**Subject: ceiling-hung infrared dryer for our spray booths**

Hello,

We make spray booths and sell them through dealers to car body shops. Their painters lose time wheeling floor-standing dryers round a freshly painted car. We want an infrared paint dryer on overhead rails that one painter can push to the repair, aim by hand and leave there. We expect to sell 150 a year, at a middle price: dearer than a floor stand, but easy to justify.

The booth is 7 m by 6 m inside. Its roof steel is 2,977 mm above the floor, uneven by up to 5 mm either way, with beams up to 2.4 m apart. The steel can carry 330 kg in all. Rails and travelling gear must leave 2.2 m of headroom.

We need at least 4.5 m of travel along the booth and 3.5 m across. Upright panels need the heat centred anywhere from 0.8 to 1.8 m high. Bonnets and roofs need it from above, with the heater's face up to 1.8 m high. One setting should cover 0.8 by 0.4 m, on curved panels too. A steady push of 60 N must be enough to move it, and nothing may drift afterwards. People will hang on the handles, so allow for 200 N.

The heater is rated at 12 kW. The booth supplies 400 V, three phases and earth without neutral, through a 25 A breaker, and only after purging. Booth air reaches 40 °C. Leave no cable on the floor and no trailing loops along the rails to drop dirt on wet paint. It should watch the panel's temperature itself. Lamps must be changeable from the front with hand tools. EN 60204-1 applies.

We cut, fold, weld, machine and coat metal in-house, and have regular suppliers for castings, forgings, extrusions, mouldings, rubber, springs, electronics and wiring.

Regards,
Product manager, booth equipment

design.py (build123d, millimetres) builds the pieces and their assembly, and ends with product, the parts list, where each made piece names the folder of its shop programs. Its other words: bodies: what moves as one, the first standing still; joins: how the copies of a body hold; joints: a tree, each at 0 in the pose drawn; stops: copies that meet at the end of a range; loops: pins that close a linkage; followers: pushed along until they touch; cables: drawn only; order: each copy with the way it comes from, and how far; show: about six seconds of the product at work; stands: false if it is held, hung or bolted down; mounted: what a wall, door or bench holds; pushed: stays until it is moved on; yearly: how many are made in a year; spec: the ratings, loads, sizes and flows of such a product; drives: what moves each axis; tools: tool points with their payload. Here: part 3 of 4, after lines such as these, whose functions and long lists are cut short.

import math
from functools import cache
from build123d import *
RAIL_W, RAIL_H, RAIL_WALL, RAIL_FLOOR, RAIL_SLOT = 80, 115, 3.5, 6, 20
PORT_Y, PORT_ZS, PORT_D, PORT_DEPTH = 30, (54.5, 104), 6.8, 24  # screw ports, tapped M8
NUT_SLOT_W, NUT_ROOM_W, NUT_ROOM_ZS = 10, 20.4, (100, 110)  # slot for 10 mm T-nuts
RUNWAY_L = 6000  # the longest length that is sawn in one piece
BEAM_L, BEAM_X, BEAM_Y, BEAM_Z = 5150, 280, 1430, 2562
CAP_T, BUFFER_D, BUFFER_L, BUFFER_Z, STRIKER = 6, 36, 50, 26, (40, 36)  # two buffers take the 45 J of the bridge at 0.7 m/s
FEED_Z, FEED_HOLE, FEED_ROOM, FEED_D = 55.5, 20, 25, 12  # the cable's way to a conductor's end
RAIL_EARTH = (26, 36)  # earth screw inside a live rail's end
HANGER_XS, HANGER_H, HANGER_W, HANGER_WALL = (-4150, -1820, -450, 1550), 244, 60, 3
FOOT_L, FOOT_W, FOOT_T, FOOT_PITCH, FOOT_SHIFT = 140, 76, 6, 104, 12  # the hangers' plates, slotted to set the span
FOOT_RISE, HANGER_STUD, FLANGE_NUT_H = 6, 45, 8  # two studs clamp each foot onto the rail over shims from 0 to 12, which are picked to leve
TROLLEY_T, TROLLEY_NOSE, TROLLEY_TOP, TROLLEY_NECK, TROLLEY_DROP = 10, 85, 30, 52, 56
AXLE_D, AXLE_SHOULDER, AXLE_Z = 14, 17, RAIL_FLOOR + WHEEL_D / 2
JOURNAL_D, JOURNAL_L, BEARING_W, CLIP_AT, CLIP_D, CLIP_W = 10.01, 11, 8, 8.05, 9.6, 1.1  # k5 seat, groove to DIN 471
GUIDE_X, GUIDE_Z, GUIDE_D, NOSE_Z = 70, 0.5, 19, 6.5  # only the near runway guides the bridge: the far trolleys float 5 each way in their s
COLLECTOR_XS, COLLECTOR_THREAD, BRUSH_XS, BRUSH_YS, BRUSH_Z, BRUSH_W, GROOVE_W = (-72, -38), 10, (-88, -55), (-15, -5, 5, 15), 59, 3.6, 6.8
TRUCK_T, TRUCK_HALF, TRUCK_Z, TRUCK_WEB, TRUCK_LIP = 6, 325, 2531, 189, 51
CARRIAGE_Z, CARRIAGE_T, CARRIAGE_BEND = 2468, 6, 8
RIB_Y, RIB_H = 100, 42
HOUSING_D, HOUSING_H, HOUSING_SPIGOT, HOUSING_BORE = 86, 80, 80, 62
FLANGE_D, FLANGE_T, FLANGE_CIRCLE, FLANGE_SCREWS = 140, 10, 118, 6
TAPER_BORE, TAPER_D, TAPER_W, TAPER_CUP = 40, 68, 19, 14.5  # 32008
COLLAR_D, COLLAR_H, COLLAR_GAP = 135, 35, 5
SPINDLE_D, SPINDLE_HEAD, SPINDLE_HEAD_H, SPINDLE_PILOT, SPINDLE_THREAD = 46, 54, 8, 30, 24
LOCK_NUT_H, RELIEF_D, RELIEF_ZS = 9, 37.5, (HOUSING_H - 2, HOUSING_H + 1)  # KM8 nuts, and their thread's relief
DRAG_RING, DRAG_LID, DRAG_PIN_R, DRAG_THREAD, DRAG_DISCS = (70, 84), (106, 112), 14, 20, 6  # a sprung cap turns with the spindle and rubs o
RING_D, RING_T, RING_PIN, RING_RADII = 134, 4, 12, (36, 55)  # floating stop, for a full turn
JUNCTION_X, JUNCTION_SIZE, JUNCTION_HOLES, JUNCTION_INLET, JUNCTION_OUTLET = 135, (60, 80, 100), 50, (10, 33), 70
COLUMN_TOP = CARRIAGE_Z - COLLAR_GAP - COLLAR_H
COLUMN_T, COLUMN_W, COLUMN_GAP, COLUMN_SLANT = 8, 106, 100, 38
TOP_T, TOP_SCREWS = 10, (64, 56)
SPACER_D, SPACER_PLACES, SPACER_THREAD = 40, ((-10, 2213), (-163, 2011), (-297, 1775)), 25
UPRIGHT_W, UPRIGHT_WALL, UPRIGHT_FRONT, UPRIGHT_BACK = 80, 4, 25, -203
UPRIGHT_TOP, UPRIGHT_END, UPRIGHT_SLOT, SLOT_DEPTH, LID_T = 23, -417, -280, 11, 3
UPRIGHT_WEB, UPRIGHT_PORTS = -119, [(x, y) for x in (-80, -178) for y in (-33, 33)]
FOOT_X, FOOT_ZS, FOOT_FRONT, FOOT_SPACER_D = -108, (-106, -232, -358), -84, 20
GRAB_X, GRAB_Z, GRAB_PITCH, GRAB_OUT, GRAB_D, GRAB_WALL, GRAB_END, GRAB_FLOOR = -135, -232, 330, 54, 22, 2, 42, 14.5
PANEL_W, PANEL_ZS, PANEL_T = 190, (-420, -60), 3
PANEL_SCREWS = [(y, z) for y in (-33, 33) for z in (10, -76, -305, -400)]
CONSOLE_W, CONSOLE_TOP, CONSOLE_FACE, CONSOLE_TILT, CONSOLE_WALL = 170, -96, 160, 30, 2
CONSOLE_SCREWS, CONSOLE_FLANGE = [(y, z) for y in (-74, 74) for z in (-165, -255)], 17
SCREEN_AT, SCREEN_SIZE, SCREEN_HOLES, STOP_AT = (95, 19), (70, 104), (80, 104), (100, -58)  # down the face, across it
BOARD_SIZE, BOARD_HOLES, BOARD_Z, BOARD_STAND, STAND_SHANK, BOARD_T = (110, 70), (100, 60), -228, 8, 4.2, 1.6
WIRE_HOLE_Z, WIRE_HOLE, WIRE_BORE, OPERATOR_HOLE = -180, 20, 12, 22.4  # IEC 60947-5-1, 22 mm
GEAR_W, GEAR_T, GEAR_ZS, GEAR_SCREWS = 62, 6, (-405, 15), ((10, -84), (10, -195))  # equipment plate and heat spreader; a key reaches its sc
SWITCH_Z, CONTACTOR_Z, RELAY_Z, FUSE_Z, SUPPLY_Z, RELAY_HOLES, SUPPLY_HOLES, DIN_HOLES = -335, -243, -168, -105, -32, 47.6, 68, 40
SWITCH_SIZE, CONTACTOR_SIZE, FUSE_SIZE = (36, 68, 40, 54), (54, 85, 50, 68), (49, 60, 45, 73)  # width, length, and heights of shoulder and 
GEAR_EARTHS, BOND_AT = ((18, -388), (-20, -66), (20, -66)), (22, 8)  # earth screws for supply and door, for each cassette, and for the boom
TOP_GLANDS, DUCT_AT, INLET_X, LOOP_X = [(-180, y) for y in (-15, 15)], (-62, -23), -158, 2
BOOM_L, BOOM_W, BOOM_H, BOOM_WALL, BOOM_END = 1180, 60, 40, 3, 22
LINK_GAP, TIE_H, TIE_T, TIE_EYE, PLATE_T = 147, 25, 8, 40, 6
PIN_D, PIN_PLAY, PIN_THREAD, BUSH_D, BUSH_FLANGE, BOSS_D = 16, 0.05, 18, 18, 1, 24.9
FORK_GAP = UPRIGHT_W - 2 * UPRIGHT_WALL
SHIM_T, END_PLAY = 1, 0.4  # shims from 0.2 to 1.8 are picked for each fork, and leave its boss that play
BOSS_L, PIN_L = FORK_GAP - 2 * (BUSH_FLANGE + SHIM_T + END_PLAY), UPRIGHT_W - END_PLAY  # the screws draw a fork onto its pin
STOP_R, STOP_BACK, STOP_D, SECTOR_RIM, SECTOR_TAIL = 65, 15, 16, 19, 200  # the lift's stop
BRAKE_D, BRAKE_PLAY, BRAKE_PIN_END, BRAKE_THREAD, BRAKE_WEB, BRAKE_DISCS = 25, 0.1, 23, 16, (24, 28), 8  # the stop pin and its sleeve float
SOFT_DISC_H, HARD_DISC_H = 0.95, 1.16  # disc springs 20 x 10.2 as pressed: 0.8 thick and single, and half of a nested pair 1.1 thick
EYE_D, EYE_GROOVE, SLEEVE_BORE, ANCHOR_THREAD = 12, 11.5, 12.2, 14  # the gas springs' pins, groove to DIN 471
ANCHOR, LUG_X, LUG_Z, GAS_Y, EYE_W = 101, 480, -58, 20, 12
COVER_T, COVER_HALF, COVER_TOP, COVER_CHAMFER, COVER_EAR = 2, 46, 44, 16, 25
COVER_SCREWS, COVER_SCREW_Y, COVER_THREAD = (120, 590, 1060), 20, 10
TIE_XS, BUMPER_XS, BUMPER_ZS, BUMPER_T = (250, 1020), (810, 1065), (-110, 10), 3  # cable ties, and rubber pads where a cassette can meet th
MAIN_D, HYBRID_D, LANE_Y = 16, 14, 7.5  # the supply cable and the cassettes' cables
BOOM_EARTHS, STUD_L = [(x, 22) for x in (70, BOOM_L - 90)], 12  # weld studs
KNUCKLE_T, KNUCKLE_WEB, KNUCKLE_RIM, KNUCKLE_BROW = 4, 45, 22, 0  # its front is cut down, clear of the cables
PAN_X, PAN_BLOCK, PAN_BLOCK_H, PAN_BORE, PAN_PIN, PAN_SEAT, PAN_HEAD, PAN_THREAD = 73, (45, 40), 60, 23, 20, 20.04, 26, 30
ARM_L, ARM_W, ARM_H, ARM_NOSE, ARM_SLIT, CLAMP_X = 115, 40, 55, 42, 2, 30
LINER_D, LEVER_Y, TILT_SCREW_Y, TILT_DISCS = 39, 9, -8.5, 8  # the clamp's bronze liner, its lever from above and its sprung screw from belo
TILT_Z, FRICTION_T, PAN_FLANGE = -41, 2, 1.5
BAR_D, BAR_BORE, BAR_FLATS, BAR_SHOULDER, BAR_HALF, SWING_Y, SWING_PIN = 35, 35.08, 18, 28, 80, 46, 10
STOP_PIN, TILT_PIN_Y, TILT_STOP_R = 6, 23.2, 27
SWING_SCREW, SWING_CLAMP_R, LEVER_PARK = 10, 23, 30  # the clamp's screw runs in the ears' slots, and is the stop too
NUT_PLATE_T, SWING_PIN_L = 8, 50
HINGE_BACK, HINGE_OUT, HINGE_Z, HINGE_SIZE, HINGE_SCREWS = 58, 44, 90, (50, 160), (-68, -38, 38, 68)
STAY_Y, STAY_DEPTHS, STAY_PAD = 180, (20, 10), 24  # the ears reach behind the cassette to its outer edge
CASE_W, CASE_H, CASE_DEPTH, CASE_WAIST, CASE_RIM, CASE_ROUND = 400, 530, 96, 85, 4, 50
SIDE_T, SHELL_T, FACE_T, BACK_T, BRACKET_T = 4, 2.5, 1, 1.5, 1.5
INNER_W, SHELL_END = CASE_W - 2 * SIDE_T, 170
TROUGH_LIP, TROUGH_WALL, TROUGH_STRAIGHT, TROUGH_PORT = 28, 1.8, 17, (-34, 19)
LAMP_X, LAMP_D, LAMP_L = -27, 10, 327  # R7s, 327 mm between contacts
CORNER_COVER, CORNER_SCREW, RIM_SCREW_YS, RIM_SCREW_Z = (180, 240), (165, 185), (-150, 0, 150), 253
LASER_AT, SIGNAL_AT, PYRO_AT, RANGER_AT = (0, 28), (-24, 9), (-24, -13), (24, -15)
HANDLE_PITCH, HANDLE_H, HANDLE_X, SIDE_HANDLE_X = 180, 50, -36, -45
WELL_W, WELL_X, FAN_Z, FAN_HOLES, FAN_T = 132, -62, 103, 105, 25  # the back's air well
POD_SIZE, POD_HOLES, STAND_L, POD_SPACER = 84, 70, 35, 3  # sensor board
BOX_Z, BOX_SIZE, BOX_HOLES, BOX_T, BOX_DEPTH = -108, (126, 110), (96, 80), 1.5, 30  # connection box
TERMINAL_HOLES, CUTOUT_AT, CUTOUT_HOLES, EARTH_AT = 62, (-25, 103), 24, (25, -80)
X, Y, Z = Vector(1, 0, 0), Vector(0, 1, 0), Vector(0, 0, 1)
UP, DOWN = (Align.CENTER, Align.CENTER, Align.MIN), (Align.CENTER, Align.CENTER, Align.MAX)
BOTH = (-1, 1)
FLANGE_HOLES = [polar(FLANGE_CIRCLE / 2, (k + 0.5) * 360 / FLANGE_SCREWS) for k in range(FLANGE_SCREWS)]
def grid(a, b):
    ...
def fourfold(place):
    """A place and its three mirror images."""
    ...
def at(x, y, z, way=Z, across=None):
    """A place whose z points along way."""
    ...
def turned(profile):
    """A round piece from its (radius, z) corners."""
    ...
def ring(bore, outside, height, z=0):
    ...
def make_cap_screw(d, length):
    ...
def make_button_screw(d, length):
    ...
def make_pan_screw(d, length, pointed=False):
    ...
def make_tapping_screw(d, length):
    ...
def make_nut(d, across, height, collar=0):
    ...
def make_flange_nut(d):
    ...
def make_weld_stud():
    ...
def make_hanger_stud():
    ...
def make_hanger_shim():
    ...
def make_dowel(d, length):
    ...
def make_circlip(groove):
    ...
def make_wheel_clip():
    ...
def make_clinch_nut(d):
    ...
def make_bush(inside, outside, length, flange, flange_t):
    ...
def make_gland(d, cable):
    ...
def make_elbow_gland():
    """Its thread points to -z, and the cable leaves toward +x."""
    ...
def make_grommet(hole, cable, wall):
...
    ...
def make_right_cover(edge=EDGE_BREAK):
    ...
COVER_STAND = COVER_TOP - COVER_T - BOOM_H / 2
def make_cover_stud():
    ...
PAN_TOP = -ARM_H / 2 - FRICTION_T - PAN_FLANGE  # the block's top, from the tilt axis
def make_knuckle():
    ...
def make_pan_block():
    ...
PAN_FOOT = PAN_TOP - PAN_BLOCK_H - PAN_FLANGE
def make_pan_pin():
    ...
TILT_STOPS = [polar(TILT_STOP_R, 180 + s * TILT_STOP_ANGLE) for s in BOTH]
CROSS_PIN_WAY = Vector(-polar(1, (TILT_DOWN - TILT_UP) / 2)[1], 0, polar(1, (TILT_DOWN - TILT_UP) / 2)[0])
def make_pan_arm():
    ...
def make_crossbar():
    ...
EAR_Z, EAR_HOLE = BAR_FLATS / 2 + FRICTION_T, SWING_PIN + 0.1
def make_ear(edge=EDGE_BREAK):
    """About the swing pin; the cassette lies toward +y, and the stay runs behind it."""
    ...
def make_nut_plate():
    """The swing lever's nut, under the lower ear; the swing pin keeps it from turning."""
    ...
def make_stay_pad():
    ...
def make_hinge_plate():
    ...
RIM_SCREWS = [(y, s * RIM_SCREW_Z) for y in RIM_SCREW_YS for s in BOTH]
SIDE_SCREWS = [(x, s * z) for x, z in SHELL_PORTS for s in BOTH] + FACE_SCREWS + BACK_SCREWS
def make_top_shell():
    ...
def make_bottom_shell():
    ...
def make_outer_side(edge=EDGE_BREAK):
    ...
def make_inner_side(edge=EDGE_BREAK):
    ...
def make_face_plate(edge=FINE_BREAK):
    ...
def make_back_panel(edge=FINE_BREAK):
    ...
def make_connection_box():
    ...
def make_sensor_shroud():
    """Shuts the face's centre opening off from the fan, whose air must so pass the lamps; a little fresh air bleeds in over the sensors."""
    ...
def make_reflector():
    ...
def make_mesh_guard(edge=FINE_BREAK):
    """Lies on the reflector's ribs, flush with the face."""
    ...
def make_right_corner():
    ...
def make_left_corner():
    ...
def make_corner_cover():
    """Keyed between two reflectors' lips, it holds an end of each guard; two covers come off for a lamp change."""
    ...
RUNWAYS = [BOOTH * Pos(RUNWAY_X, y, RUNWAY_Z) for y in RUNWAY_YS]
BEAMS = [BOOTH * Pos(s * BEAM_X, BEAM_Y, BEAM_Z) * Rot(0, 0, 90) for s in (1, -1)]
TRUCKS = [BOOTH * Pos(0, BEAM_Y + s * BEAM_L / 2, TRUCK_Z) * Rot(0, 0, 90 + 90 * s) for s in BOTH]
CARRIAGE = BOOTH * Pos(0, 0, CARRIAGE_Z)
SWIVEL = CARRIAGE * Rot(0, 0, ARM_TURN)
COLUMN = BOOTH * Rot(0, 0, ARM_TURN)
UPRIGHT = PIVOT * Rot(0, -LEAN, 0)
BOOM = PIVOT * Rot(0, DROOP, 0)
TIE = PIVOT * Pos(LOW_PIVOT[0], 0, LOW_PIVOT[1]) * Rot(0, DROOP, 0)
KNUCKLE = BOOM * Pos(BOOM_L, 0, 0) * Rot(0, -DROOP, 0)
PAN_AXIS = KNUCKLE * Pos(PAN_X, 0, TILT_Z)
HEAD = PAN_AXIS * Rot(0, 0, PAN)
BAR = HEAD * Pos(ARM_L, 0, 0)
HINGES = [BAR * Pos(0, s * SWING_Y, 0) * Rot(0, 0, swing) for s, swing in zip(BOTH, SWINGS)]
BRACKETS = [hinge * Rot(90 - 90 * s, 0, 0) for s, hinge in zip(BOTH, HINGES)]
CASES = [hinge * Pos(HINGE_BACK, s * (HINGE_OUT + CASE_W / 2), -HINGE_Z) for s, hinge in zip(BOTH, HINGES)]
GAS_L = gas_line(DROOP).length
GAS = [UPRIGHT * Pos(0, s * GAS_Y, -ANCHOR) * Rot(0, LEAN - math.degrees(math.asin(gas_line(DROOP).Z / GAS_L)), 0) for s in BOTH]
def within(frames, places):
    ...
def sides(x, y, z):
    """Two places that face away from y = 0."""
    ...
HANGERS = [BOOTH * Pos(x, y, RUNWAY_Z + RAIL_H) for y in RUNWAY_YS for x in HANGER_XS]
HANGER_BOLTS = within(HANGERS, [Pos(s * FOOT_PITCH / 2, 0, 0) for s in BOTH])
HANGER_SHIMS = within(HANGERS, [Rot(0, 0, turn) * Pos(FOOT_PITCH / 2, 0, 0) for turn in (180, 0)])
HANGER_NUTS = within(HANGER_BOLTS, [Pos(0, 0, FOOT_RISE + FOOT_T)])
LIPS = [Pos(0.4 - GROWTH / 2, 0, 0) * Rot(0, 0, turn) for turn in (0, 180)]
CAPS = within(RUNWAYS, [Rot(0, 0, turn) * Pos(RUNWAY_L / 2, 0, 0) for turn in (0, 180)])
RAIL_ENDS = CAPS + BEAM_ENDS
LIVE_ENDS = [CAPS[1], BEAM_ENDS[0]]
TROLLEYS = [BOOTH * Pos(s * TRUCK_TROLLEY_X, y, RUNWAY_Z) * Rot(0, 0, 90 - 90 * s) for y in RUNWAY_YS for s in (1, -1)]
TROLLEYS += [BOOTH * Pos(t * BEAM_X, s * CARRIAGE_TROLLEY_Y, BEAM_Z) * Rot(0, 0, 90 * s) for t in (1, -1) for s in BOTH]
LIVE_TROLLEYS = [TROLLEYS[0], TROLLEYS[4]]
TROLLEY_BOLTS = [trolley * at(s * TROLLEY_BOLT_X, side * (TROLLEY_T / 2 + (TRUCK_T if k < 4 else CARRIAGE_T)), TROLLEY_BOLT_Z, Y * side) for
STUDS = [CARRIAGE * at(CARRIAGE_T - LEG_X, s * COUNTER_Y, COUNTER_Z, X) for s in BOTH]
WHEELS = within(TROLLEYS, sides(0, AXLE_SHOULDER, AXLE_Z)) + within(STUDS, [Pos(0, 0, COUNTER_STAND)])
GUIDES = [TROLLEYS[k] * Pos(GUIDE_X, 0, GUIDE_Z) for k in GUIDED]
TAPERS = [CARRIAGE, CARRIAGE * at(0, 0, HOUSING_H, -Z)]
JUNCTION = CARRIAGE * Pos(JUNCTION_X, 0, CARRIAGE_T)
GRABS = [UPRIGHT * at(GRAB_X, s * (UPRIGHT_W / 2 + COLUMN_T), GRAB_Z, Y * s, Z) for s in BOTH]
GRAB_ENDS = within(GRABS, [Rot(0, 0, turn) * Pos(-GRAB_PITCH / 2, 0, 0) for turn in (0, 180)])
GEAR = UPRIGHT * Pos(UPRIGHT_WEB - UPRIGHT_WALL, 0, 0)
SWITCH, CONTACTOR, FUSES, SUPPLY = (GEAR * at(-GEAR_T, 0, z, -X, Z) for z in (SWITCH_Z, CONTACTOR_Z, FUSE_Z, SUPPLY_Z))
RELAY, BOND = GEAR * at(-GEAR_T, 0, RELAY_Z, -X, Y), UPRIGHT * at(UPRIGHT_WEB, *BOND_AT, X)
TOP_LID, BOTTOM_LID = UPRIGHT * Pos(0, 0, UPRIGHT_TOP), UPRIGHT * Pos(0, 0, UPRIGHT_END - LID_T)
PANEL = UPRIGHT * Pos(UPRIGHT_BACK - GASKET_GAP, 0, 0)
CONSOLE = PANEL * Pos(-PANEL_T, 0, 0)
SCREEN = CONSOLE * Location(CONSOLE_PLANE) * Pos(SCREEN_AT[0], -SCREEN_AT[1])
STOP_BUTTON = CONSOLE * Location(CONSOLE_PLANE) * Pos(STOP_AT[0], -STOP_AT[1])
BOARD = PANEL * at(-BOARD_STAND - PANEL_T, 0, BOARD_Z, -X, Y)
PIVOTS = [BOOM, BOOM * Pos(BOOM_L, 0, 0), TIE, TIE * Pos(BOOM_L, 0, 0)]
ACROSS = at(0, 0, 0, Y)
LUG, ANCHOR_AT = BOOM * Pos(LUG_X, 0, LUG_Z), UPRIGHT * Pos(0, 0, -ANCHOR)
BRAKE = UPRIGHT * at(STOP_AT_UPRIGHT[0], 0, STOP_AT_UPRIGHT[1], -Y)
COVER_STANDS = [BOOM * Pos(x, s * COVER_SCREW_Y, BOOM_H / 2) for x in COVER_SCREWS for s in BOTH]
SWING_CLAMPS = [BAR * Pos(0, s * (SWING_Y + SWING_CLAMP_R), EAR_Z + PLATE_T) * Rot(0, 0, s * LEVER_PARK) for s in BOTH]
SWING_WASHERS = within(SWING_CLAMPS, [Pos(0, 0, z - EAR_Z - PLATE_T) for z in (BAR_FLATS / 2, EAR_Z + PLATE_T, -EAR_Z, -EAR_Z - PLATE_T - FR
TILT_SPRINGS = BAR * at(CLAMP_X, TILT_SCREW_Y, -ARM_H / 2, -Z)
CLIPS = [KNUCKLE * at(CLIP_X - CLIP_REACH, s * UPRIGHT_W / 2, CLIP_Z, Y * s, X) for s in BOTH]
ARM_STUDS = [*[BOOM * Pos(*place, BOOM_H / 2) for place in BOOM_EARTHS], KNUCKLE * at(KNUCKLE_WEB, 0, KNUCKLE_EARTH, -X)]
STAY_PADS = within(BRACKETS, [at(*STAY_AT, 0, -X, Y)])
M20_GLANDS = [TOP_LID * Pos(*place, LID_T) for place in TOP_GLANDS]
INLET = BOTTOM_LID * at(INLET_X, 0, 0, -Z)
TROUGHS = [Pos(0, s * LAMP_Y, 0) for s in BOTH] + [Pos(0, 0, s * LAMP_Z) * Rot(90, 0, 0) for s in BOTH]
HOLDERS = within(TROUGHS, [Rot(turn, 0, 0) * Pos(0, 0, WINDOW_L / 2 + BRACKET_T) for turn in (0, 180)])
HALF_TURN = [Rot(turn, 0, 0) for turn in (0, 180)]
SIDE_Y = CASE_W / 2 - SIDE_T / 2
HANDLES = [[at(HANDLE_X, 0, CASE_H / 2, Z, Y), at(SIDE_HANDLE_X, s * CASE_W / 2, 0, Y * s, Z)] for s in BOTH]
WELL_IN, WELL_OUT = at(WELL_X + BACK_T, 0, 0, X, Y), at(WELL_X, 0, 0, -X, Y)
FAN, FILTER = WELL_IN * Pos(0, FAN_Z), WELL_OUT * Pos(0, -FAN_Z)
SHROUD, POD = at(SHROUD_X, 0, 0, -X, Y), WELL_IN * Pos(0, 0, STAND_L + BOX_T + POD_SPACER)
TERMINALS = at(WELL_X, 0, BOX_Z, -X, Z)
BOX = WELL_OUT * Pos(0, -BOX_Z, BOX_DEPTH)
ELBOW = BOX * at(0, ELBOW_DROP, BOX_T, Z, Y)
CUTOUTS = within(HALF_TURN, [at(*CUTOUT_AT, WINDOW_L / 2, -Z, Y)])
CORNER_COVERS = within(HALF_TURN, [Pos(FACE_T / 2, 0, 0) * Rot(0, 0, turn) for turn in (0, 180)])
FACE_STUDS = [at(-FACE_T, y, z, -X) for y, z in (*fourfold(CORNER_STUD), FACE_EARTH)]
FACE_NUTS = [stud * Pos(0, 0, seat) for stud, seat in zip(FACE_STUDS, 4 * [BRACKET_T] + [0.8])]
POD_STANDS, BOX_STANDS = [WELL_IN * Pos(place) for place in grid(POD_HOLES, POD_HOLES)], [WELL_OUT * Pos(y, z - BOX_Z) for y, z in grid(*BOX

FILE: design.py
STAND_SCREWS = within(POD_STANDS + BOX_STANDS, [at(0, 0, -BACK_T, -Z)]) + within(BOX_STANDS, [Pos(0, 0, BOX_DEPTH + BOX_T)])

if __name__ == "__main__":
    runway, beam, runway_lip, beam_lip, end_cap, truck = make_runway(), make_beam(), make_runway_lip(), make_beam_lip(), make_end_cap(), make_truck()
    hanger_post, hanger_plate, hanger_shim, slot_nut, buffer = make_hanger_post(), make_hanger_plate(), make_hanger_shim(), make_slot_nut(), make_buffer()
    trolley, axle, counter_stud, wheel, circlip, collector = make_trolley(), make_axle(), make_counter_stud(), make_wheel(), make_circlip(CLIP_D), make_collector()
    wheel_inner, wheel_outer, guide_inner, guide_outer, shim = ring(10, 15.1, 8), ring(15.7, 26, 8), ring(5, 8.5, 5), ring(8.7, 16, 5), ring(5.1, 8, 1)
    guide_tyre = ring(16, GUIDE_D, 5)
    wheel_clip, hanger_stud, earth_washer, striker, weld_stud = make_wheel_clip(), make_hanger_stud(), ring(5.3, 10, 1), make_striker(), make_weld_stud()
    soft_disc, hard_disc, pivot_shim, nut_plate = ring(10.2, 20, SOFT_DISC_H), ring(10.2, 20, HARD_DISC_H), ring(PIN_D + 0.1, 22, SHIM_T), make_nut_plate()
    cable_tie, cable_clip, cover_bumper = make_cable_tie(), make_cable_clip(), make_cover_bumper()
    rib, cone, cup, lock_nut = make_carriage_rib(), make_taper_cone(), make_taper_cup(), make_lock_nut()
    column_spacer, foot_spacer, grab_end, grab_tube, din_rail = make_column_spacer(), make_foot_spacer(), make_grab_end(), make_grab_tube(), make_din_rail()
    board_stand, boss, pivot_pin, pivot_washer, lug = ring(3, STAND_SHANK, BOARD_STAND + PANEL_T), make_pivot_boss(), make_pivot_pin(), ring(8.4, 24, 2), make_spring_lug()
    gas_cylinder, gas_rod, outer_sleeve, spring_clip, cover_stud = make_gas_cylinder(), make_gas_rod(), make_outer_sleeve(), make_circlip(EYE_GROOVE), make_cover_stud()
    pan_washer, swing_washer, bump = ring(20.4, 40, FRICTION_T), ring(10.4, 22, FRICTION_T), Box(14, 40, 4, align=UP)
    ear, stay_pad, hinge_plate, cover_pad = make_ear(), make_stay_pad(), make_hinge_plate(), turned([(0, 0), (10, 0), (8.4, -14), (0, -14)])
    face_plate, back, top_shell, bottom_shell, outer_side, inner_side = make_face_plate(), make_back_panel(), make_top_shell(), make_bottom_shell(), make_outer_side(), make_inner_side()
    reflector, mesh, right_corner, left_corner, lamp, holder = make_reflector(), make_mesh_guard(), make_right_corner(), make_left_corner(), make_lamp(), make_lamp_holder()
    handle, fan_frame, fan_rotor, fan_filter, corner_cover = make_bow_handle(), make_fan_frame(), make_fan_rotor(), make_fan_filter(), make_corner_cover()
    shroud, pod_spacer, elbow_gland, gear_washer = make_sensor_shroud(), ring(4.3, 8, POD_SPACER), make_elbow_gland(), ring(4.3, 9, 0.8)
    sensor_board, signal_lamp, terminal_block, cutout, connection_box = make_sensor_board(), make_signal_lamp(), make_terminal_block(), make_cutout(), make_connection_box()
    assembly = Compound(children=[
        *[p * runway for p in RUNWAYS],  # Runway
        *[p * runway_lip for p in within(RUNWAYS[:1], LIPS)],  # Runway lip
        RUNWAYS[0] * make_conductor(RUNWAY_L),  # Runway conductor-1
        *[p * hanger_post for p in within(HANGERS, [Pos(0, 0, FOOT_RISE + FOOT_T)])],  # Hanger post
        *[p * hanger_plate for p in within(HANGERS, [Pos(0, 0, FOOT_RISE), Pos(0, 0, FOOT_RISE + FOOT_T + HANGER_H)])],  # Hanger plate
        *[p * slot_nut for p in within(HANGER_BOLTS, [Pos(0, 0, NUT_ROOM_ZS[1] - RAIL_H)])],  # Slot nut
        *[p * hanger_stud for p in within(HANGER_BOLTS, [Pos(0, 0, NUT_ROOM_ZS[0] + 1 - RAIL_H + HANGER_STUD)])],  # Hanger stud
        *[p * hanger_shim for p in HANGER_SHIMS],  # Hanger shim
        *[p * make_flange_nut(8) for p in HANGER_NUTS],  # Hanger nut
        *[p * end_cap for p in CAPS],  # End cap
        *[p * make_cap_screw(8, 25) for p in within(RAIL_ENDS, [at(CAP_T, s * PORT_Y, z, X) for s in BOTH for z in PORT_ZS])],  # Port screw
        *[p * buffer for p in within(RAIL_ENDS, [at(0, 0, BUFFER_Z, -X)])],  # Buffer
        *[p * make_gland(FEED_HOLE, FEED_D) for p in (LIVE_ENDS[0] * at(CAP_T, 0, FEED_Z, X), JUNCTION * at(JUNCTION_SIZE[0] / 2, *JUNCTION_INLET, X))],  # Feed gland
        LIVE_ENDS[1] * at(0, 0, FEED_Z, X) * make_grommet(FEED_HOLE, FEED_D + 0.2, TRUCK_T),  # Feed grommet-1
        *[p * earth_washer for p in within(LIVE_ENDS, [at(0, *RAIL_EARTH, -X)])],  # Rail earth washer
        *[p * make_button_screw(5, 6) for p in within(LIVE_ENDS, [at(-1, *RAIL_EARTH, -X)])],  # Rail earth screw
        *[p * beam for p in BEAMS],  # Beam
        *[p * beam_lip for p in within(BEAMS[:1], LIPS)],  # Beam lip
        BEAMS[0] * make_conductor(BEAM_L),  # Beam conductor-1
        *[p * truck for p in TRUCKS],  # Truck
        *[p * trolley for p in TROLLEYS],  # Trolley
        *[p * striker for p in within(TROLLEYS, [Pos(TROLLEY_NOSE, 0, BUFFER_Z)])],  # Striker
        *[p * make_button_screw(8, 16) for p in TROLLEY_BOLTS],  # Trolley screw
        *[p * axle for p in within(TROLLEYS, [at(0, 0, AXLE_Z, Y)])],  # Axle
        *[p * counter_stud for p in STUDS],  # Counter stud
        *[p * wheel for p in WHEELS],  # Wheel
        *[p * wheel_inner for p in WHEELS],  # Wheel inner ring
        *[p * wheel_outer for p in WHEELS],  # Wheel outer ring
        *[p * wheel_clip for p in WHEELS],  # Wheel clip
        *[p * circlip for p in within(WHEELS, [Pos(0, 0, BEARING_W + 0.1)])],  # Circlip
        *[p * guide_inner for p in GUIDES],  # Guide inner ring
        *[p * guide_outer for p in GUIDES],  # Guide outer ring
        *[p * guide_tyre for p in GUIDES],  # Guide tyre
        *[p * shim for p in within(GUIDES, [Pos(0, 0, 5)])],  # Guide shim
        *[p * make_cap_screw(5, 16) for p in within(GUIDES, [at(0, 0, 0, -Z)])],  # Guide screw
        *[p * collector for p in LIVE_TROLLEYS],  # Collector
        *[p * make_pan_screw(4, 20) for p in within(LIVE_TROLLEYS, [Pos(x, 0, TROLLEY_TOP + 14) for x in COLLECTOR_XS])],  # Collector screw
        CARRIAGE * make_carriage(),  # Carriage-1
        *[CARRIAGE * Pos(0, s * RIB_Y, CARRIAGE_T) * rib for s in BOTH],  # Carriage rib
        CARRIAGE * make_swivel_housing(),  # Swivel housing-1
        *[CARRIAGE * Pos(x, y, CARRIAGE_T + FLANGE_T) * make_cap_screw(6, 16) for x, y in FLANGE_HOLES],  # Housing screw
        *[p * cone for p in TAPERS],  # Swivel cone
        *[p * cup for p in TAPERS],  # Swivel cup
        SWIVEL * make_spindle(),  # Spindle-1
        *[CARRIAGE * Pos(0, 0, HOUSING_H + k * LOCK_NUT_H) * lock_nut for k in range(2)],  # Lock nut
        CARRIAGE * Pos(0, 0, HOUSING_H) * ring(*DRAG_RING, FRICTION_T),  # Drag ring-1
        SWIVEL * make_drag_cap(),  # Drag cap-1
        SWIVEL * Pos(0, DRAG_PIN_R, SPINDLE_END - DRAG_PIN_SEAT) * make_dowel(STOP_PIN, DRAG_PIN_L),  # Drag pin-1
        *[SWIVEL * Pos(0, 0, DRAG_LID[1] + k * SOFT_DISC_H) * soft_disc for k in range(DRAG_DISCS)],  # Swivel disc spring
        SWIVEL * Pos(0, 0, DRAG_LID[1] + DRAG_DISCS * SOFT_DISC_H) * make_cap_screw(10, 30),  # Drag screw-1
        COLUMN * Pos(0, 0, COLUMN_TOP) * make_collar(),  # Collar-1
        CARRIAGE * Pos(0, 0, -COLLAR_GAP) * make_stop_ring(),  # Stop ring-1
        CARRIAGE * Pos(-RING_RADII[1], 0, CARRIAGE_T + FLANGE_T - 20) * make_dowel(RING_PIN, 20),  # Ring stop pin-1
        SWIVEL * Pos(0, RING_RADII[0], RING_T - COLLAR_GAP - 30) * make_dowel(RING_PIN, 30),  # Ring drive pin-1
        JUNCTION * make_junction_box(),  # Junction box-1
        *[JUNCTION * at(0, s * JUNCTION_HOLES / 2, -CARRIAGE_T, -Z) * make_button_screw(5, 12) for s in BOTH],  # Junction screw
        *[p * make_gland(25, 16) for p in (JUNCTION * at(0, -JUNCTION_SIZE[1] / 2, JUNCTION_OUTLET, -Y), INLET)],  # Supply gland
        COLUMN * make_left_column_plate(),  # Left column plate-1
        COLUMN * make_right_column_plate(),  # Right column plate-1
        COLUMN * Pos(0, 0, COLUMN_TOP) * make_column_top(),  # Column top-1
        *[COLUMN * at(x, y, COLUMN_TOP - TOP_T, -Z) * make_cap_screw(10, 30) for x, y in grid(*TOP_SCREWS)],  # Top screw
        *[COLUMN * at(x, 0, z, Y) * column_spacer for x, z in SPACER_PLACES],  # Column spacer
        *[COLUMN * p * make_button_screw(10, 30) for x, z in SPACER_PLACES for p in sides(x, COLUMN_GAP / 2 + COLUMN_T, z)],  # Column screw
        UPRIGHT * make_upright(),  # Upright-1
        *[UPRIGHT * at(FOOT_X, 0, z, Y) * foot_spacer for z in FOOT_ZS],  # Foot spacer
        *[UPRIGHT * p * make_button_screw(10, 30) for z in FOOT_ZS for p in sides(FOOT_X, UPRIGHT_W / 2 + COLUMN_T, z)],  # Foot screw
        *[p * grab_end for p in GRAB_ENDS],  # Grab end

        *[p * grab_tube for p in within(GRABS, [at(0, 0, GRAB_OUT, X)])],  # Grab tube
        *[p * make_cap_screw(6, 20) for p in within(GRAB_ENDS, [Pos(0, 0, GRAB_FLOOR)])],  # Grab screw
        TOP_LID * make_top_lid(),  # Top lid-1
        BOTTOM_LID * make_bottom_lid(),  # Bottom lid-1
        *[p * make_tapping_screw(4.2, 16) for p in [TOP_LID * Pos(x, y, LID_T) for x, y in UPRIGHT_PORTS] + [BOTTOM_LID * at(x, y, 0, -Z) for x, y in UPRIGHT_PORTS]],  # Lid screw
        *[p * make_grommet(21, 16.2, LID_T) for p in (TOP_LID * Pos(DUCT_AT), BOTTOM_LID * at(LOOP_X, 0, LID_T, -Z))],  # Duct grommet
        INLET * Pos(0, 0, -LID_T - 5) * make_nut(25, 30, 5),  # Supply gland nut-1
        *[p * make_gland(20, HYBRID_D) for p in M20_GLANDS],  # Cassette gland
        *[p * elbow_gland for p in within(CASES, [ELBOW])],  # Elbow gland
        *[p * make_nut(20, 24, 5) for p in within(M20_GLANDS, [Pos(0, 0, -LID_T - 5)]) + within(CASES, [ELBOW * Pos(0, 0, -BOX_T - 5)])],  # Cassette gland nut
        GEAR * make_gear_plate(),  # Gear plate-1
        *[UPRIGHT * at(UPRIGHT_WEB, y, z, X) * make_button_screw(5, 10) for y, z in GEAR_SCREWS],  # Gear screw
        *[p * din_rail for p in (SWITCH, CONTACTOR, FUSES)],  # Top-hat rail
        *[p * make_button_screw(4, 6) for p in within((SWITCH, CONTACTOR, FUSES), [Pos(0, s * DIN_HOLES / 2, 1) for s in BOTH])],  # Rail screw
        SWITCH * make_main_switch(),  # Main switch-1
        CONTACTOR * make_din_device(*CONTACTOR_SIZE),  # Contactor-1
        FUSES * make_din_device(*FUSE_SIZE),  # Fuse terminals-1
        SUPPLY * make_power_supply(),  # Power supply-1
        *[SUPPLY * Pos(s * SUPPLY_HOLES / 2, 0, 3) * make_pan_screw(4, 8) for s in BOTH],  # Supply screw
        RELAY * make_relay(),  # Lamp relay-1
        *[RELAY * Pos(s * RELAY_HOLES / 2, 0, 3) * make_pan_screw(4, 8) for s in BOTH],  # Relay screw
        *[GEAR * at(-GEAR_T, *place, -X) * gear_washer for place in GEAR_EARTHS],  # Gear earth washer
        *[GEAR * at(-GEAR_T - 0.8, *place, -X) * make_button_screw(4, 6) for place in GEAR_EARTHS],  # Gear earth screw
        BOND * earth_washer,  # Bond washer-1
        BOND * Pos(0, 0, 1) * make_button_screw(5, 10),  # Bond screw-1
        PANEL * make_console_plate(),  # Console plate-1
        PANEL * make_door_gasket(),  # Door gasket-1
        PANEL * at(-PANEL_T, 0, WIRE_HOLE_Z, X) * make_grommet(WIRE_HOLE, WIRE_BORE, PANEL_T),  # Door grommet-1
        CONSOLE * at(0, *GEAR_EARTHS[0], -X) * make_pan_screw(4, 10),  # Door earth screw-1
        PANEL * at(0, *GEAR_EARTHS[0], X) * make_flange_nut(4),  # Door earth nut-1
        CONSOLE * at(0, 0, SWITCH_Z, -X, Z) * make_switch_handle(),  # Switch handle-1
        PANEL * at(0, 0, SWITCH_Z, X) * make_nut(22, 26, 5),  # Switch handle nut-1
        *[CONSOLE * at(0, y, z, -X) * make_button_screw(4, 12) for y, z in PANEL_SCREWS],  # Plate screw
        CONSOLE * make_console(),  # Console-1
        *[PANEL * at(0, y, z, X) * make_tapping_screw(4.2, 13) for y, z in CONSOLE_SCREWS],  # Console screw
        SCREEN * make_touch_panel(),  # Touch panel-1
        *[SCREEN * Pos(x, y, 3) * make_tapping_screw(2.9, 9.5) for x, y in grid(*SCREEN_HOLES)],  # Panel screw
        STOP_BUTTON * make_stop_button(),  # Stop button-1
        STOP_BUTTON * Pos(0, 0, -CONSOLE_WALL - 5) * make_nut(22, 26, 5),  # Stop button nut-1
        BOARD * make_control_board(),  # Control board-1
        *[BOARD * Pos(x, y, -BOARD_STAND - PANEL_T) * board_stand for x, y in grid(*BOARD_HOLES)],  # Board standoff
        *[BOARD * Pos(x, y, BOARD_T) * make_pan_screw(3, 6) for x, y in grid(*BOARD_HOLES)],  # Board screw
        BOOM * make_boom_tube(),  # Boom tube-1
        *[BOOM * at(BOOM_L / 2 + s * (BOOM_L / 2 + BOOM_END), 0, 0, X * s, Y) * make_tube_plug() for s in BOTH],  # Tube plug
        BOOM * make_stop_sector(),  # Stop sector-1
        *[LUG * Pos(0, s * (GAS_Y - EYE_W / 2 - PLATE_T / 2 - 0.2), 0) * lug for s in BOTH],  # Spring lug
        TIE * make_tie_rod(),  # Tie rod-1
        *[p * boss for p in within(PIVOTS, [ACROSS])],  # Pivot boss
        *[p * make_bush(PIN_D, BUSH_D, 17, 24, BUSH_FLANGE) for p in within(PIVOTS, sides(0, BOSS_L / 2, 0))],  # Pivot bush
        *[p * pivot_shim for p in within(PIVOTS, sides(0, FORK_GAP / 2 - SHIM_T, 0))],  # Pivot shim
        *[p * pivot_pin for p in within(PIVOTS, [ACROSS])],  # Pivot pin
        *[p * pivot_washer for p in within(PIVOTS, sides(0, UPRIGHT_W / 2, 0))],  # Pivot washer
        *[p * make_button_screw(8, 16) for p in within(PIVOTS, sides(0, UPRIGHT_W / 2 + 2, 0))],  # Pivot screw
        BRAKE * make_lift_stop_pin(),  # Lift stop pin-1
        *[BRAKE * Pos(0, 0, z) * ring(STOP_D + 0.4, 28, FRICTION_T) for z in (PLATE_T / 2, -BRAKE_FACE)],  # Lift friction washer
        BRAKE * make_brake_sleeve(),  # Brake sleeve-1
        *[BRAKE * Pos(0, 0, BRAKE_WEB[1] + k * SOFT_DISC_H) * soft_disc for k in range(BRAKE_DISCS)],  # Lift disc spring
        BRAKE * Pos(0, 0, BRAKE_WEB[1] + BRAKE_DISCS * SOFT_DISC_H) * make_button_screw(10, 25),  # Brake screw-1
        ANCHOR_AT * ACROSS * make_anchor_pin(),  # Anchor pin-1
        *[p * ring(6.4, 18, 1.6) for p in within([ANCHOR_AT], sides(0, UPRIGHT_W / 2, 0))],  # Anchor washer
        *[p * make_button_screw(6, 12) for p in within([ANCHOR_AT], sides(0, UPRIGHT_W / 2 + 1.6, 0))],  # Anchor screw
        ANCHOR_AT * ACROSS * make_inner_sleeve(),  # Inner sleeve-1
        *[p * outer_sleeve for p in within([ANCHOR_AT], sides(0, (FORK_GAP / 2 + GAS_Y + EYE_W / 2) / 2, 0))],  # Outer sleeve
        *[p * gas_cylinder for p in GAS],  # Gas cylinder
        *[p * gas_rod for p in within(GAS, [Pos(GAS_L, 0, 0)])],  # Gas rod
        LUG * ACROSS * make_spring_pin(),  # Spring pin-1
        *[p * spring_clip for p in within([LUG], sides(0, LUG_CLIP + 0.05, 0))],  # Spring clip
        *[p * cover_stud for p in COVER_STANDS],  # Cover stud
        *[BOOM * at(x, s * BOOM_W / 2, 0, Y * -s) * cover_pad for x in COVER_SCREWS for s in BOTH],  # Cover pad
        BOOM * make_left_cover(),  # Left cover-1
        BOOM * make_right_cover(),  # Right cover-1
        *[p * make_button_screw(5, 10) for p in within(COVER_STANDS, [Pos(0, 0, COVER_STAND + COVER_T)])],  # Cover screw
        *[BOOM * Pos(0, s * (COVER_HALF + BUMPER_T / 2), 0) * cover_bumper for s in BOTH],  # Cover bumper
        *[BOOM * Pos(x, 0, 0) * cable_tie for x in TIE_XS],  # Cable tie
        *[p * weld_stud for p in ARM_STUDS],  # Arm earth stud
        *[p * make_flange_nut(4) for p in within(ARM_STUDS, [Pos(0, 0, 0.8)])],  # Arm earth nut
        KNUCKLE * make_knuckle(),  # Knuckle-1
        *[p * cable_clip for p in CLIPS],  # Cable clip
        *[p * make_button_screw(5, 6) for p in within(CLIPS, [Pos(0, 0, 1.6)])],  # Clip screw
        PAN_AXIS * Pos(0, 0, PAN_TOP) * make_pan_block(),  # Pan block-1
        *[PAN_AXIS * p * make_bush(PAN_PIN, PAN_BORE, 21.5, 30, PAN_FLANGE) for p in (Pos(0, 0, PAN_TOP), at(0, 0, PAN_TOP - PAN_BLOCK_H, -Z))],  # Pan bush
        *[KNUCKLE * at(KNUCKLE_WEB + KNUCKLE_T, s * 25, TILT_Z, X, Y) * bump for s in BOTH],  # Pan bumper
        HEAD * make_pan_arm(),  # Pan arm-1
        HEAD * make_pan_pin(),  # Pan pin-1
        *[HEAD * Pos(0, 0, z - FRICTION_T) * pan_washer for z in (-ARM_H / 2, PAN_FOOT)],  # Pan friction washer
        HEAD * Pos(0, 0, PAN_FOOT - FRICTION_T - 3) * ring(17, 30, 3),  # Pan washer-1
        HEAD * Pos(0, 0, PAN_FOOT - FRICTION_T - 5) * ring(16.3, 31.5, 2),  # Pan disc spring-1
        HEAD * at(0, 0, PAN_FOOT - FRICTION_T - 5, -Z) * make_nut(16, 24, 14.8, 4.8),  # Pan nut-1
        BAR * make_tilt_liner(),  # Tilt liner-1
        BAR * Pos(CLAMP_X, LEVER_Y, ARM_H / 2) * make_clamp_lever(8, 50),  # Clamp lever-1
        *[TILT_SPRINGS * Pos(0, 0, k * HARD_DISC_H) * hard_disc for k in range(TILT_DISCS)],  # Tilt disc spring
        TILT_SPRINGS * Pos(0, 0, TILT_DISCS * HARD_DISC_H) * make_cap_screw(10, 60),  # Tilt screw-1
        *[BAR * at(x, -25, z, Y) * make_dowel(STOP_PIN, 50) for x, z in TILT_STOPS],  # Tilt stop pin
        BAR * make_crossbar(),  # Crossbar-1
        *[BAR * at(*(Y * (s * TILT_PIN_Y) - CROSS_PIN_WAY * 30), CROSS_PIN_WAY) * make_dowel(STOP_PIN, 60) for s in BOTH],  # Cross pin
        *[p * make_dowel(SWING_PIN, SWING_PIN_L) for p in within(HINGES, [Pos(0, 0, EAR_Z + PLATE_T + 1 - SWING_PIN_L)])],  # Swing pin
        *[p * swing_washer for p in within(HINGES, [Pos(0, 0, BAR_FLATS / 2)])],  # Thrust washer
        *[p * swing_washer for p in SWING_WASHERS],  # Swing friction washer
        *[BAR * Pos(0, s * SWING_Y, -EAR_Z - PLATE_T - FRICTION_T) * Rot(0, 0, 90 - 90 * s) * nut_plate for s in BOTH],  # Nut plate
        *[p * ring(10.5, 20, 2) for p in within(SWING_CLAMPS, [Pos(0, 0, FRICTION_T)])],  # Lever washer
        *[p * make_clamp_lever(SWING_SCREW, 55) for p in within(SWING_CLAMPS, [Pos(0, 0, FRICTION_T + 2)])],  # Swing lever
        *[bracket * Pos(0, 0, z) * ear for s, bracket in zip(BOTH, BRACKETS) for z in (EAR_Z, -EAR_Z - PLATE_T)[::s]],  # Ear
        *[p * hinge_plate for p in BRACKETS],  # Hinge plate
        *[p * stay_pad for p in STAY_PADS],  # Stay pad
        *[p * make_button_screw(6, 12) for p in within(STAY_PADS, [Pos(0, 0, PLATE_T)])],  # Stay screw
        *[p * make_button_screw(6, 16) for p in within(BRACKETS, [at(0, HINGE_OUT - PLATE_T, z, -Y) for z in HINGE_SCREWS])],  # Hinge screw
        *[p * face_plate for p in CASES],  # Face plate
        *[p * top_shell for p in CASES],  # Top shell
        *[p * bottom_shell for p in within(CASES, HALF_TURN[1:])],  # Bottom shell
        *[p * back for p in CASES],  # Back panel
        *[case * Pos(0, s * SIDE_Y, 0) * outer_side for s, case in zip(BOTH, CASES)],  # Outer side
        *[case * Pos(0, -s * SIDE_Y, 0) * inner_side for s, case in zip(BOTH, CASES)],  # Inner side
        *[case * at(-HINGE_BACK, -s * INNER_W / 2, HINGE_Z + z, Y * s) * make_clinch_nut(6) for s, case in zip(BOTH, CASES) for z in HINGE_SCREWS],  # Hinge nut
        *[case * at(1 - CASE_WAIST + BACK_T, s * STAY_Y, HINGE_Z, X) * make_clinch_nut(6) for s, case in zip(BOTH, CASES)],  # Stay nut
        *[p * make_tapping_screw(3.5, 13) for p in within(CASES, [at(x, s * CASE_W / 2, z, Y * s) for s in BOTH for x, z in SIDE_SCREWS])],  # Side screw
        *[p * make_tapping_screw(3.5, 9.5) for p in within(CASES, [at(0, y, z, X) for y, z in RIM_SCREWS])],  # Face screw
        *[p * weld_stud for p in within(CASES, FACE_STUDS)],  # Face stud
        *[p * make_flange_nut(4) for p in within(CASES, FACE_NUTS)],  # Face nut
        *[p * corner_cover for p in within(CASES, CORNER_COVERS)],  # Corner cover
        *[p * make_button_screw(4, 8) for p in within(CASES, [at(FACE_T, y, z, X) for y, z in fourfold(CORNER_SCREW)])],  # Corner screw
        *[p * make_clinch_nut(4) for p in within(CASES, [at(-FACE_T - BRACKET_T, y, z, -X) for y, z in fourfold(CORNER_SCREW)])],  # Corner nut
        *[case * p * handle for case, places in zip(CASES, HANDLES) for p in places],  # Bow handle
        *[case * p * at(s * HANDLE_PITCH / 2, 0, -wall, -Z) * make_button_screw(6, 12) for case, places in zip(CASES, HANDLES) for p, wall in zip(places, (SHELL_T, SIDE_T)) for s in BOTH],  # Handle screw
        *[p * reflector for p in within(CASES, TROUGHS)],  # Reflector
        *[p * mesh for p in within(CASES, TROUGHS)],  # Mesh guard
        *[p * right_corner for p in within(CASES, HALF_TURN)],  # Right corner
        *[p * left_corner for p in within(CASES, HALF_TURN)],  # Left corner
        *[p * lamp for p in within(within(CASES, TROUGHS), [Pos(LAMP_X, 0, 0)])],  # Lamp
        *[p * holder for p in within(CASES, HOLDERS)],  # Lamp holder
        *[p * make_tapping_screw(2.9, 16) for p in within(within(CASES, HOLDERS), [Pos(TROUGH_PORT[0], s * TROUGH_PORT[1], 5) for s in BOTH])],  # Holder screw
        *[p * fan_frame for p in within(CASES, [FAN])],  # Fan frame
        *[p * fan_rotor for p in within(CASES, [FAN])],  # Fan rotor
        *[p * fan_filter for p in within(CASES, [FILTER])],  # Fan filter
        *[p * make_pan_screw(4, 40) for p in within(CASES, [FILTER * Pos(x, y, 8) for x, y in grid(FAN_HOLES, FAN_HOLES)])],  # Fan screw
        *[p * make_nut(4, 7, 3.2, 1.8) for p in within(CASES, [FAN * Pos(x, y, FAN_T) for x, y in grid(FAN_HOLES, FAN_HOLES)])],  # Fan nut
        *[p * make_nut(4, 7, STAND_L) for p in within(CASES, POD_STANDS)],  # Standoff
        *[p * make_nut(4, 7, BOX_DEPTH) for p in within(CASES, BOX_STANDS)],  # Box standoff
        *[p * make_pan_screw(4, 8) for p in within(CASES, STAND_SCREWS)],  # Standoff screw
        *[p * shroud for p in within(CASES, [SHROUD])],  # Sensor shroud
        *[p * pod_spacer for p in within(within(CASES, POD_STANDS), [Pos(0, 0, STAND_L + BOX_T)])],  # Sensor spacer
        *[p * sensor_board for p in within(CASES, [POD])],  # Sensor board
        *[p * make_pan_screw(4, 12) for p in within(CASES, [POD * Pos(x, y, BOARD_T) for x, y in grid(POD_HOLES, POD_HOLES)])],  # Sensor screw
        *[p * make_sensor(9.2, 17, 6) for p in within(CASES, [POD * Pos(*PYRO_AT, BOARD_T)])],  # Pyrometer
        *[p * make_sensor(16, 17, 13) for p in within(CASES, [POD * Pos(*RANGER_AT, BOARD_T)])],  # Ranger
        *[p * make_sensor(6.5, 18, 3) for p in within(CASES, [POD * Pos(*LASER_AT, BOARD_T)])],  # Aiming laser
        *[p * signal_lamp for p in within(CASES, [POD * Pos(*SIGNAL_AT, BOARD_T)])],  # Signal lamp
        *[p * terminal_block for p in within(CASES, [TERMINALS])],  # Terminal block
        *[p * make_tapping_screw(3.5, 9.5) for p in within(CASES, [TERMINALS * Pos(0, s * TERMINAL_HOLES / 2, 4) for s in BOTH])],  # Terminal screw
        *[p * cutout for p in within(CASES, CUTOUTS)],  # Thermal cut-out
        *[p * make_pan_screw(3, 6) for p in within(within(CASES, CUTOUTS), [at(s * CUTOUT_HOLES / 2, 0, -BRACKET_T, -Z) for s in BOTH])],  # Cut-out screw
        *[p * make_pan_screw(4, 10) for p in within(CASES, [WELL_IN * Pos(EARTH_AT)])],  # Earth screw
        *[p * make_flange_nut(4) for p in within(CASES, [WELL_IN * at(*EARTH_AT, -BACK_T, -Z)])],  # Earth nut
        *[p * connection_box for p in within(CASES, [BOX])],  # Connection box
    ])


# ---- The product


def named(name, *numbers):
    return [f"{name}-{k}" for k in numbers]


def lot(name, count, index=0):
    """The index-th run of count copies of a piece."""
    return named(name, *range(index * count + 1, (index + 1) * count + 1))


def thread(d, start, end, male=False, pitch=None):
    coarse = {3: 0.5, 4: 0.7, 5: 0.8, 6: 1, 8: 1.25, 10: 1.5, 16: 2}
    return {"male": male, "d": d, "pitch": pitch or coarse.get(d, 1.5), "from": list(start), "to": list(end)}


def made(name, material, finish, **more):
    return {name: {"folder": name.lower().replace(" ", "_"), "material": material, "finish": finish, **more}}


def bought(name, what, finish=None, material=None, grams=None, **more):
    return {name: {"bought": what, **{key: value for key, value in (("finish", finish), ("material", material), ("grams", grams)) if value}, **more}}


S235, S355, EXTRUDED, SHEET, BAR_STOCK, SHAFT, STAINLESS = "mild steel S235", "structural steel S355", "aluminium 6063-T6", "aluminium 5052-H32", "aluminium 6061-T6", "steel C45", "stainless steel 303"
BLACK, ZINC, PALE, GREY, BRIGHT = "#2c2b2d paint", "zinc steel", "#d9d9d5 paint", "#9b9b9b paint", "aluminium"
LAMINATE = "#5b4636 plastic", "phenolic laminate"
GAS_SPRING = "gas spring 14/28, 527 long, stroke 130, 1500 N, with screwed eyes and a bleed valve to set it"
GUIDE_ROLLER, SOFT_DISC = "ball bearing 625 with an acetal tyre, 5x19x5", "disc spring DIN 2093 20x10.2x0.8, free height 1.35, pressed to 0.95"
SWIVEL_BEARING, AXIAL_FAN = "sealed taper roller bearing 32008, 40x68x19", "axial fan with brushless motor, 120x120x25, 24 V 5 W"

PIECES = {
    **made("Runway", EXTRUDED, PALE), **made("Beam", EXTRUDED, PALE), **made("Runway lip", "PVC", "black plastic"), **made("Beam lip", "PVC", "black plastic"),
    **made("Hanger post", S235, "white paint"), **made("Hanger plate", S235, "white paint"), **made("End cap", S235, BLACK, threads=[thread(FEED_HOLE, (0, 0, FEED_Z), (CAP_T, 0, FEED_Z), pitch=1.5)]), **made("Truck", S235, BLACK),
    **made("Trolley", S235, "blackened steel"), **made("Striker", S235, "blackened steel"), **made("Axle", SHAFT, "blackened steel"), **made("Counter stud", SHAFT, "blackened steel"), **made("Wheel", "acetal (POM)", "white plastic"),
    **made("Carriage", S235, BLACK), **made("Carriage rib", S235, BLACK), **made("Swivel housing", BAR_STOCK, BLACK),
    **made("Spindle", SHAFT, "blackened steel", threads=[thread(TAPER_BORE, (0, 0, RELIEF_ZS[1]), (0, 0, HOUSING_H + SPINDLE_THREAD), True)]),
    **made("Collar", BAR_STOCK, BRIGHT), **made("Stop ring", S355, "blackened steel"), **made("Drag cap", SHAFT, "blackened steel"),
    **made("Left column plate", S355, BLACK), **made("Right column plate", S355, BLACK), **made("Column top", S355, BLACK), **made("Column spacer", BAR_STOCK, BRIGHT), **made("Foot spacer", BAR_STOCK, BRIGHT),
    **made("Upright", EXTRUDED, GREY), **made("Top lid", SHEET, GREY), **made("Bottom lid", SHEET, GREY), **made("Gear plate", SHEET, BRIGHT), **made("Console plate", SHEET, GREY),
    **made("Door gasket", "rubber EPDM", "black rubber"), **made("Console", SHEET, BLACK), **made("Control board", "FR4", "green plastic"), **made("Sensor board", "FR4", "green plastic"), **made("Grab tube", EXTRUDED, "#4a4a50 paint"),
    **made("Boom tube", S235, BLACK), **made("Stop sector", "stainless steel 304", BLACK), **made("Spring lug", S235, BLACK), **made("Tie rod", S235, BLACK), **made("Pivot boss", S235, BLACK),
    **made("Pivot pin", SHAFT, "blackened steel"), **made("Anchor pin", SHAFT, "blackened steel"), **made("Spring pin", STAINLESS, "stainless steel"), **made("Inner sleeve", "acetal (POM)", "black plastic"), **made("Outer sleeve", "acetal (POM)", "black plastic"),
    **made("Lift stop pin", SHAFT, ZINC), **made("Brake sleeve", SHAFT, ZINC), **made("Left cover", SHEET, BLACK), **made("Right cover", SHEET, BLACK), **made("Knuckle", S355, BLACK), **made("Pan block", S235, BLACK),
    **made("Pan pin", SHAFT, "blackened steel"), **made("Pan arm", BAR_STOCK, BLACK), **made("Crossbar", SHAFT, "blackened steel"),
    **made("Ear", S355, ZINC), **made("Nut plate", S355, ZINC), **made("Stay pad", S235, ZINC), **made("Hinge plate", S235, ZINC),
    **made("Face plate", "stainless steel 304", "stainless steel"), **made("Mesh guard", "stainless steel 304", "stainless steel"), **made("Corner cover", "stainless steel 304", "stainless steel"),
    **made("Top shell", EXTRUDED, BRIGHT), **made("Bottom shell", EXTRUDED, BRIGHT), **made("Reflector", EXTRUDED, BRIGHT, inside="gold"),
    **made("Back panel", SHEET, BRIGHT), **made("Outer side", SHEET, BRIGHT), **made("Inner side", SHEET, BRIGHT), **made("Connection box", SHEET, BRIGHT),
    **made("Right corner", SHEET, BRIGHT), **made("Left corner", SHEET, BRIGHT), **made("Sensor shroud", SHEET, BRIGHT),
    **bought("Runway conductor", "finger-safe conductor rail, 4 copper poles, 400 V 40 A, 6 m", "black plastic", "PVC", 6000),
    **bought("Beam conductor", "finger-safe conductor rail, 4 copper poles, 400 V 40 A, 5.15 m", "black plastic", "PVC", 5150),
    **bought("Collector", "double current collector, 4 poles with 2 sprung, self-centring carbon brushes each, 400 V 40 A", "black plastic", "PA6-GF30", 180),
    **bought("Slot nut", "T-slot nut M8 for slot 10", ZINC, "steel", 30, threads=[thread(8, (0, 0, 3), (0, 0, -9))]),
    **bought("Buffer", "cellular polyurethane buffer 36x50 with M8 stud, 30 J", "black rubber", "rubber", 40, threads=[thread(8, (0, 0, 0), (0, 0, -CAP_T), True)]),
    **bought("Hanger shim", "slotted levelling shim 50x50x6, slot 13", ZINC, "steel", 100),
    **bought("Hanger nut", "serrated flange nut DIN 6923 M8", ZINC, "steel", 7, threads=[thread(8, (0, 0, 0), (0, 0, FLANGE_NUT_H))]),
    **bought("Feed gland", "cable gland M20x1.5", "black plastic", "PA6", 12, threads=[thread(FEED_HOLE, (0, 0, 0), (0, 0, -10), True, 1.5)]),
    **bought("Feed grommet", "rubber grommet 20x12", "black rubber", "rubber", 2), **bought("Door grommet", "rubber grommet 20x12", "black rubber", "rubber", 2), **bought("Duct grommet", "rubber grommet 21x16", "black rubber", "rubber", 3),
    **bought("Wheel inner ring", "BEARING 6000"), **bought("Wheel outer ring", "BEARING 6000"), **bought("Guide inner ring", GUIDE_ROLLER, "steel", "steel", 2), **bought("Guide outer ring", GUIDE_ROLLER, "steel", "steel", 3),
    **bought("Guide tyre", GUIDE_ROLLER, "white plastic", "acetal (POM)", 0.6),
    **bought("Circlip", "circlip DIN 471 10x1", "blackened steel", "spring steel", 0.4, flexible=True), **bought("Guide shim", "shim washer DIN 988 5x8x1", "steel", "steel", 0.2),
    **bought("Wheel clip", "bore circlip DIN 472 26x1.2", "blackened steel", "spring steel", 1.6, flexible=True),
    **bought("Swivel cone", SWIVEL_BEARING, "steel", "steel", 180), **bought("Swivel cup", SWIVEL_BEARING, "steel", "steel", 90),
    **bought("Lock nut", "slotted lock nut KM8 M40x1.5", "steel", "steel", 85, threads=[thread(40, (0, 0, 0), (0, 0, LOCK_NUT_H))]),
    **bought("Drag ring", "friction washer 84x70x2", *LAMINATE, 5), **bought("Swivel disc spring", SOFT_DISC, "blackened steel", "spring steel", 1.5),
    **bought("Junction box", "die-cast terminal box 60x80x100 with 4 terminals 6 mm2", "black paint", "aluminium", 420,
             threads=[*[thread(5, (0, s * JUNCTION_HOLES / 2, 0), (0, s * JUNCTION_HOLES / 2, 5)) for s in BOTH], thread(25, *[(0, y - JUNCTION_SIZE[1] / 2, JUNCTION_OUTLET) for y in (0, 5)]),
                      thread(FEED_HOLE, *[(JUNCTION_SIZE[0] / 2 - x, *JUNCTION_INLET) for x in (0, 5)], pitch=1.5)]),
    **bought("Supply gland", "cable gland M25x1.5", "black plastic", "PA6", 18, threads=[thread(25, (0, 0, 0), (0, 0, -10), True)]),
    **bought("Supply gland nut", "gland lock nut M25x1.5", "black plastic", "PA6", 3, threads=[thread(25, (0, 0, 0), (0, 0, 5))]),
    **bought("Cassette gland", "cable gland M20x1.5", "black plastic", "PA6", 12, threads=[thread(20, (0, 0, 0), (0, 0, -10), True)]),
    **bought("Elbow gland", "elbow cable gland M20x1.5, 90 degrees, with a hinged cap", "black plastic", "PA6", 25, threads=[thread(20, (0, 0, 0), (0, 0, -10), True)]),
    **bought("Cassette gland nut", "gland lock nut M20x1.5", "black plastic", "PA6", 2, threads=[thread(20, (0, 0, 0), (0, 0, 5))]),
    **bought("Grab end", "cast end bracket for a 22 mm tubular handle", BRIGHT, "aluminium", 100),
    **bought("Top-hat rail", "top-hat rail 35x7.5, 56 long", ZINC, "steel", 20),
    **bought("Main switch", "switch-disconnector, 3 poles, 400 V 40 A, with rail clip and 6 mm shaft", "#dcdcd6 plastic", "PA6", 130),
    **bought("Switch handle", "door handle for a 6 mm switch shaft, IP65, which frees the door only when off", "#2c2b2d plastic", "PA6", 45, threads=[thread(22, (0, 0, 0), (0, 0, -12), True)]),
    **bought("Fuse terminals", "block of six fuse terminals 6.3x32, 500 V, four time-lag 10 A and two time-lag 1 A, with rail clip", "#8d9094 plastic", "PA6", 140),
    **bought("Contactor", "installation contactor, 4 poles, 400 V 40 A, coil 24 V 5 W, with rail clip", "#dcdcd6 plastic", "PA6", 400),
    **bought("Power supply", "encapsulated power supply module, 85 to 528 V in, 24 V 36 W out, with screw terminals", "#5a5e63 plastic", "PC", 180),
    **bought("Lamp relay", "quad zero-crossing solid-state relay 480 V 4 x 20 A, input 24 V", "black plastic", "PBT-GF30", 110),
    **bought("Touch panel", "colour touch display 4.3 inch, 5 V 1.5 W", "#15181c plastic", "glass", 130),
    **bought("Stop button", "emergency stop button 22 mm, latching, 1 NC contact, 24 V 2 A", "#c0281e plastic", "PA6", 45, threads=[thread(22, (0, 0, 0), (0, 0, -12), True)]),
    **{name: {"bought": "ring nut M22x1.5", "finish": "black plastic", "material": "PA6", "grams": 2, "threads": [thread(22, (0, 0, 0), (0, 0, 5))]} for name in ("Stop button nut", "Switch handle nut")},
    **bought("Board standoff", "STANDOFF M3x11"),
    **bought("Pivot bush", "flanged plain bush 16x18x17, steel with PTFE liner", "bronze", "steel", 8), **bought("Pan bush", "flanged plain bush 20x23x21.5, steel with PTFE liner", "bronze", "steel", 20),
    **bought("Pivot washer", "large washer ISO 7093 8.4x24x2", ZINC, "steel", 6), **bought("Anchor washer", "large washer ISO 7093 6.4x18x1.6", ZINC, "steel", 3),
    **bought("Gas cylinder", GAS_SPRING, "black paint", "steel", 560), **bought("Gas rod", GAS_SPRING, "chrome", "steel", 320),
    **bought("Spring clip", "circlip DIN 471 12x1", "blackened steel", "spring steel", 0.5, flexible=True),
    **bought("Cover stud", "weld stud 8x22, tapped M5", BLACK, "steel", 7, threads=[thread(5, (0, 0, COVER_STAND), (0, 0, COVER_STAND - COVER_THREAD))]), **bought("Cover pad", "FOOT 20x14"),
    **bought("Pan bumper", "self-adhesive polyurethane pad 14x40x4, 90 Shore A", "black rubber", "TPU", 3), **bought("Pan washer", "ISO7089 M16"), **bought("Pan nut", "ISO7040 M16"),
    **bought("Pan disc spring", "disc spring DIN 2093 31.5x16.3x1.75, free height 2.45, pressed to 2", "blackened steel", "spring steel", 8),
    **bought("Lift disc spring", SOFT_DISC, "blackened steel", "spring steel", 1.5), **bought("Pivot shim", "shim washer DIN 988 16x22x1", "steel", "steel", 1.4),
    **bought("Tilt disc spring", "disc spring DIN 2093 20x10.2x1.1, free height 1.55, nested in pairs and pressed to 1.22", "blackened steel", "spring steel", 2),
    **bought("Tilt liner", "wrapped bronze bush 35x39x40", "bronze", "phosphor bronze", 80), **bought("Cover bumper", "self-adhesive rubber pad 255x120x3", "black rubber", "rubber", 105),

    **bought("Cable tie", "cable tie 7.6x300", "black plastic", "PA6", 3, flexible=True), **bought("Cable clip", "rubber-lined P-clip DIN 3016 for a 14 mm cable", "black rubber", "steel", 9),
    **{name: {"bought": "weld stud ISO 13918 M4x12", "finish": "stainless steel", "material": "stainless steel 304", "grams": 1.2, "threads": [thread(4, (0, 0, 0.8), (0, 0, STUD_L), True)]} for name in ("Arm earth stud", "Face stud")},
    **{name: {"bought": "serrated flange nut DIN 6923 M4", "finish": ZINC, "material": "steel", "grams": 1.3, "threads": [thread(4, (0, 0, 0), (0, 0, 4.6))]} for name in ("Arm earth nut", "Door earth nut", "Face nut", "Earth nut")},
    **bought("Lift friction washer", "friction washer 28x16.4x2", *LAMINATE, 1), **bought("Pan friction washer", "friction washer 40x20.4x2", *LAMINATE, 3),
    **bought("Swing friction washer", "friction washer 22x10.4x2", *LAMINATE, 1), **bought("Thrust washer", "friction washer 22x10.4x2", *LAMINATE, 1),
    **bought("Clamp lever", "adjustable clamping lever 78 with screw M8x50", "black paint", "zinc", 125, threads=[thread(8, (0, 0, 0), (0, 0, -50), True)]),
    **bought("Swing lever", "adjustable clamping lever 78 with screw M10x55", "black paint", "zinc", 130, threads=[thread(SWING_SCREW, (0, 0, 0), (0, 0, -55), True)]),
    **bought("Bow handle", "bow handle 180 with M6 inserts", "#2c2b2d plastic", "PA6-GF30", 115, threads=[thread(6, (s * HANDLE_PITCH / 2, 0, 0), (s * HANDLE_PITCH / 2, 0, 14)) for s in BOTH]),
    **bought("Lamp", "short-wave quartz infrared lamp R7s 327 mm, 400 V 1500 W, half coated as a reflector, any burning position", "#ff7a28 plastic", "glass", 30),
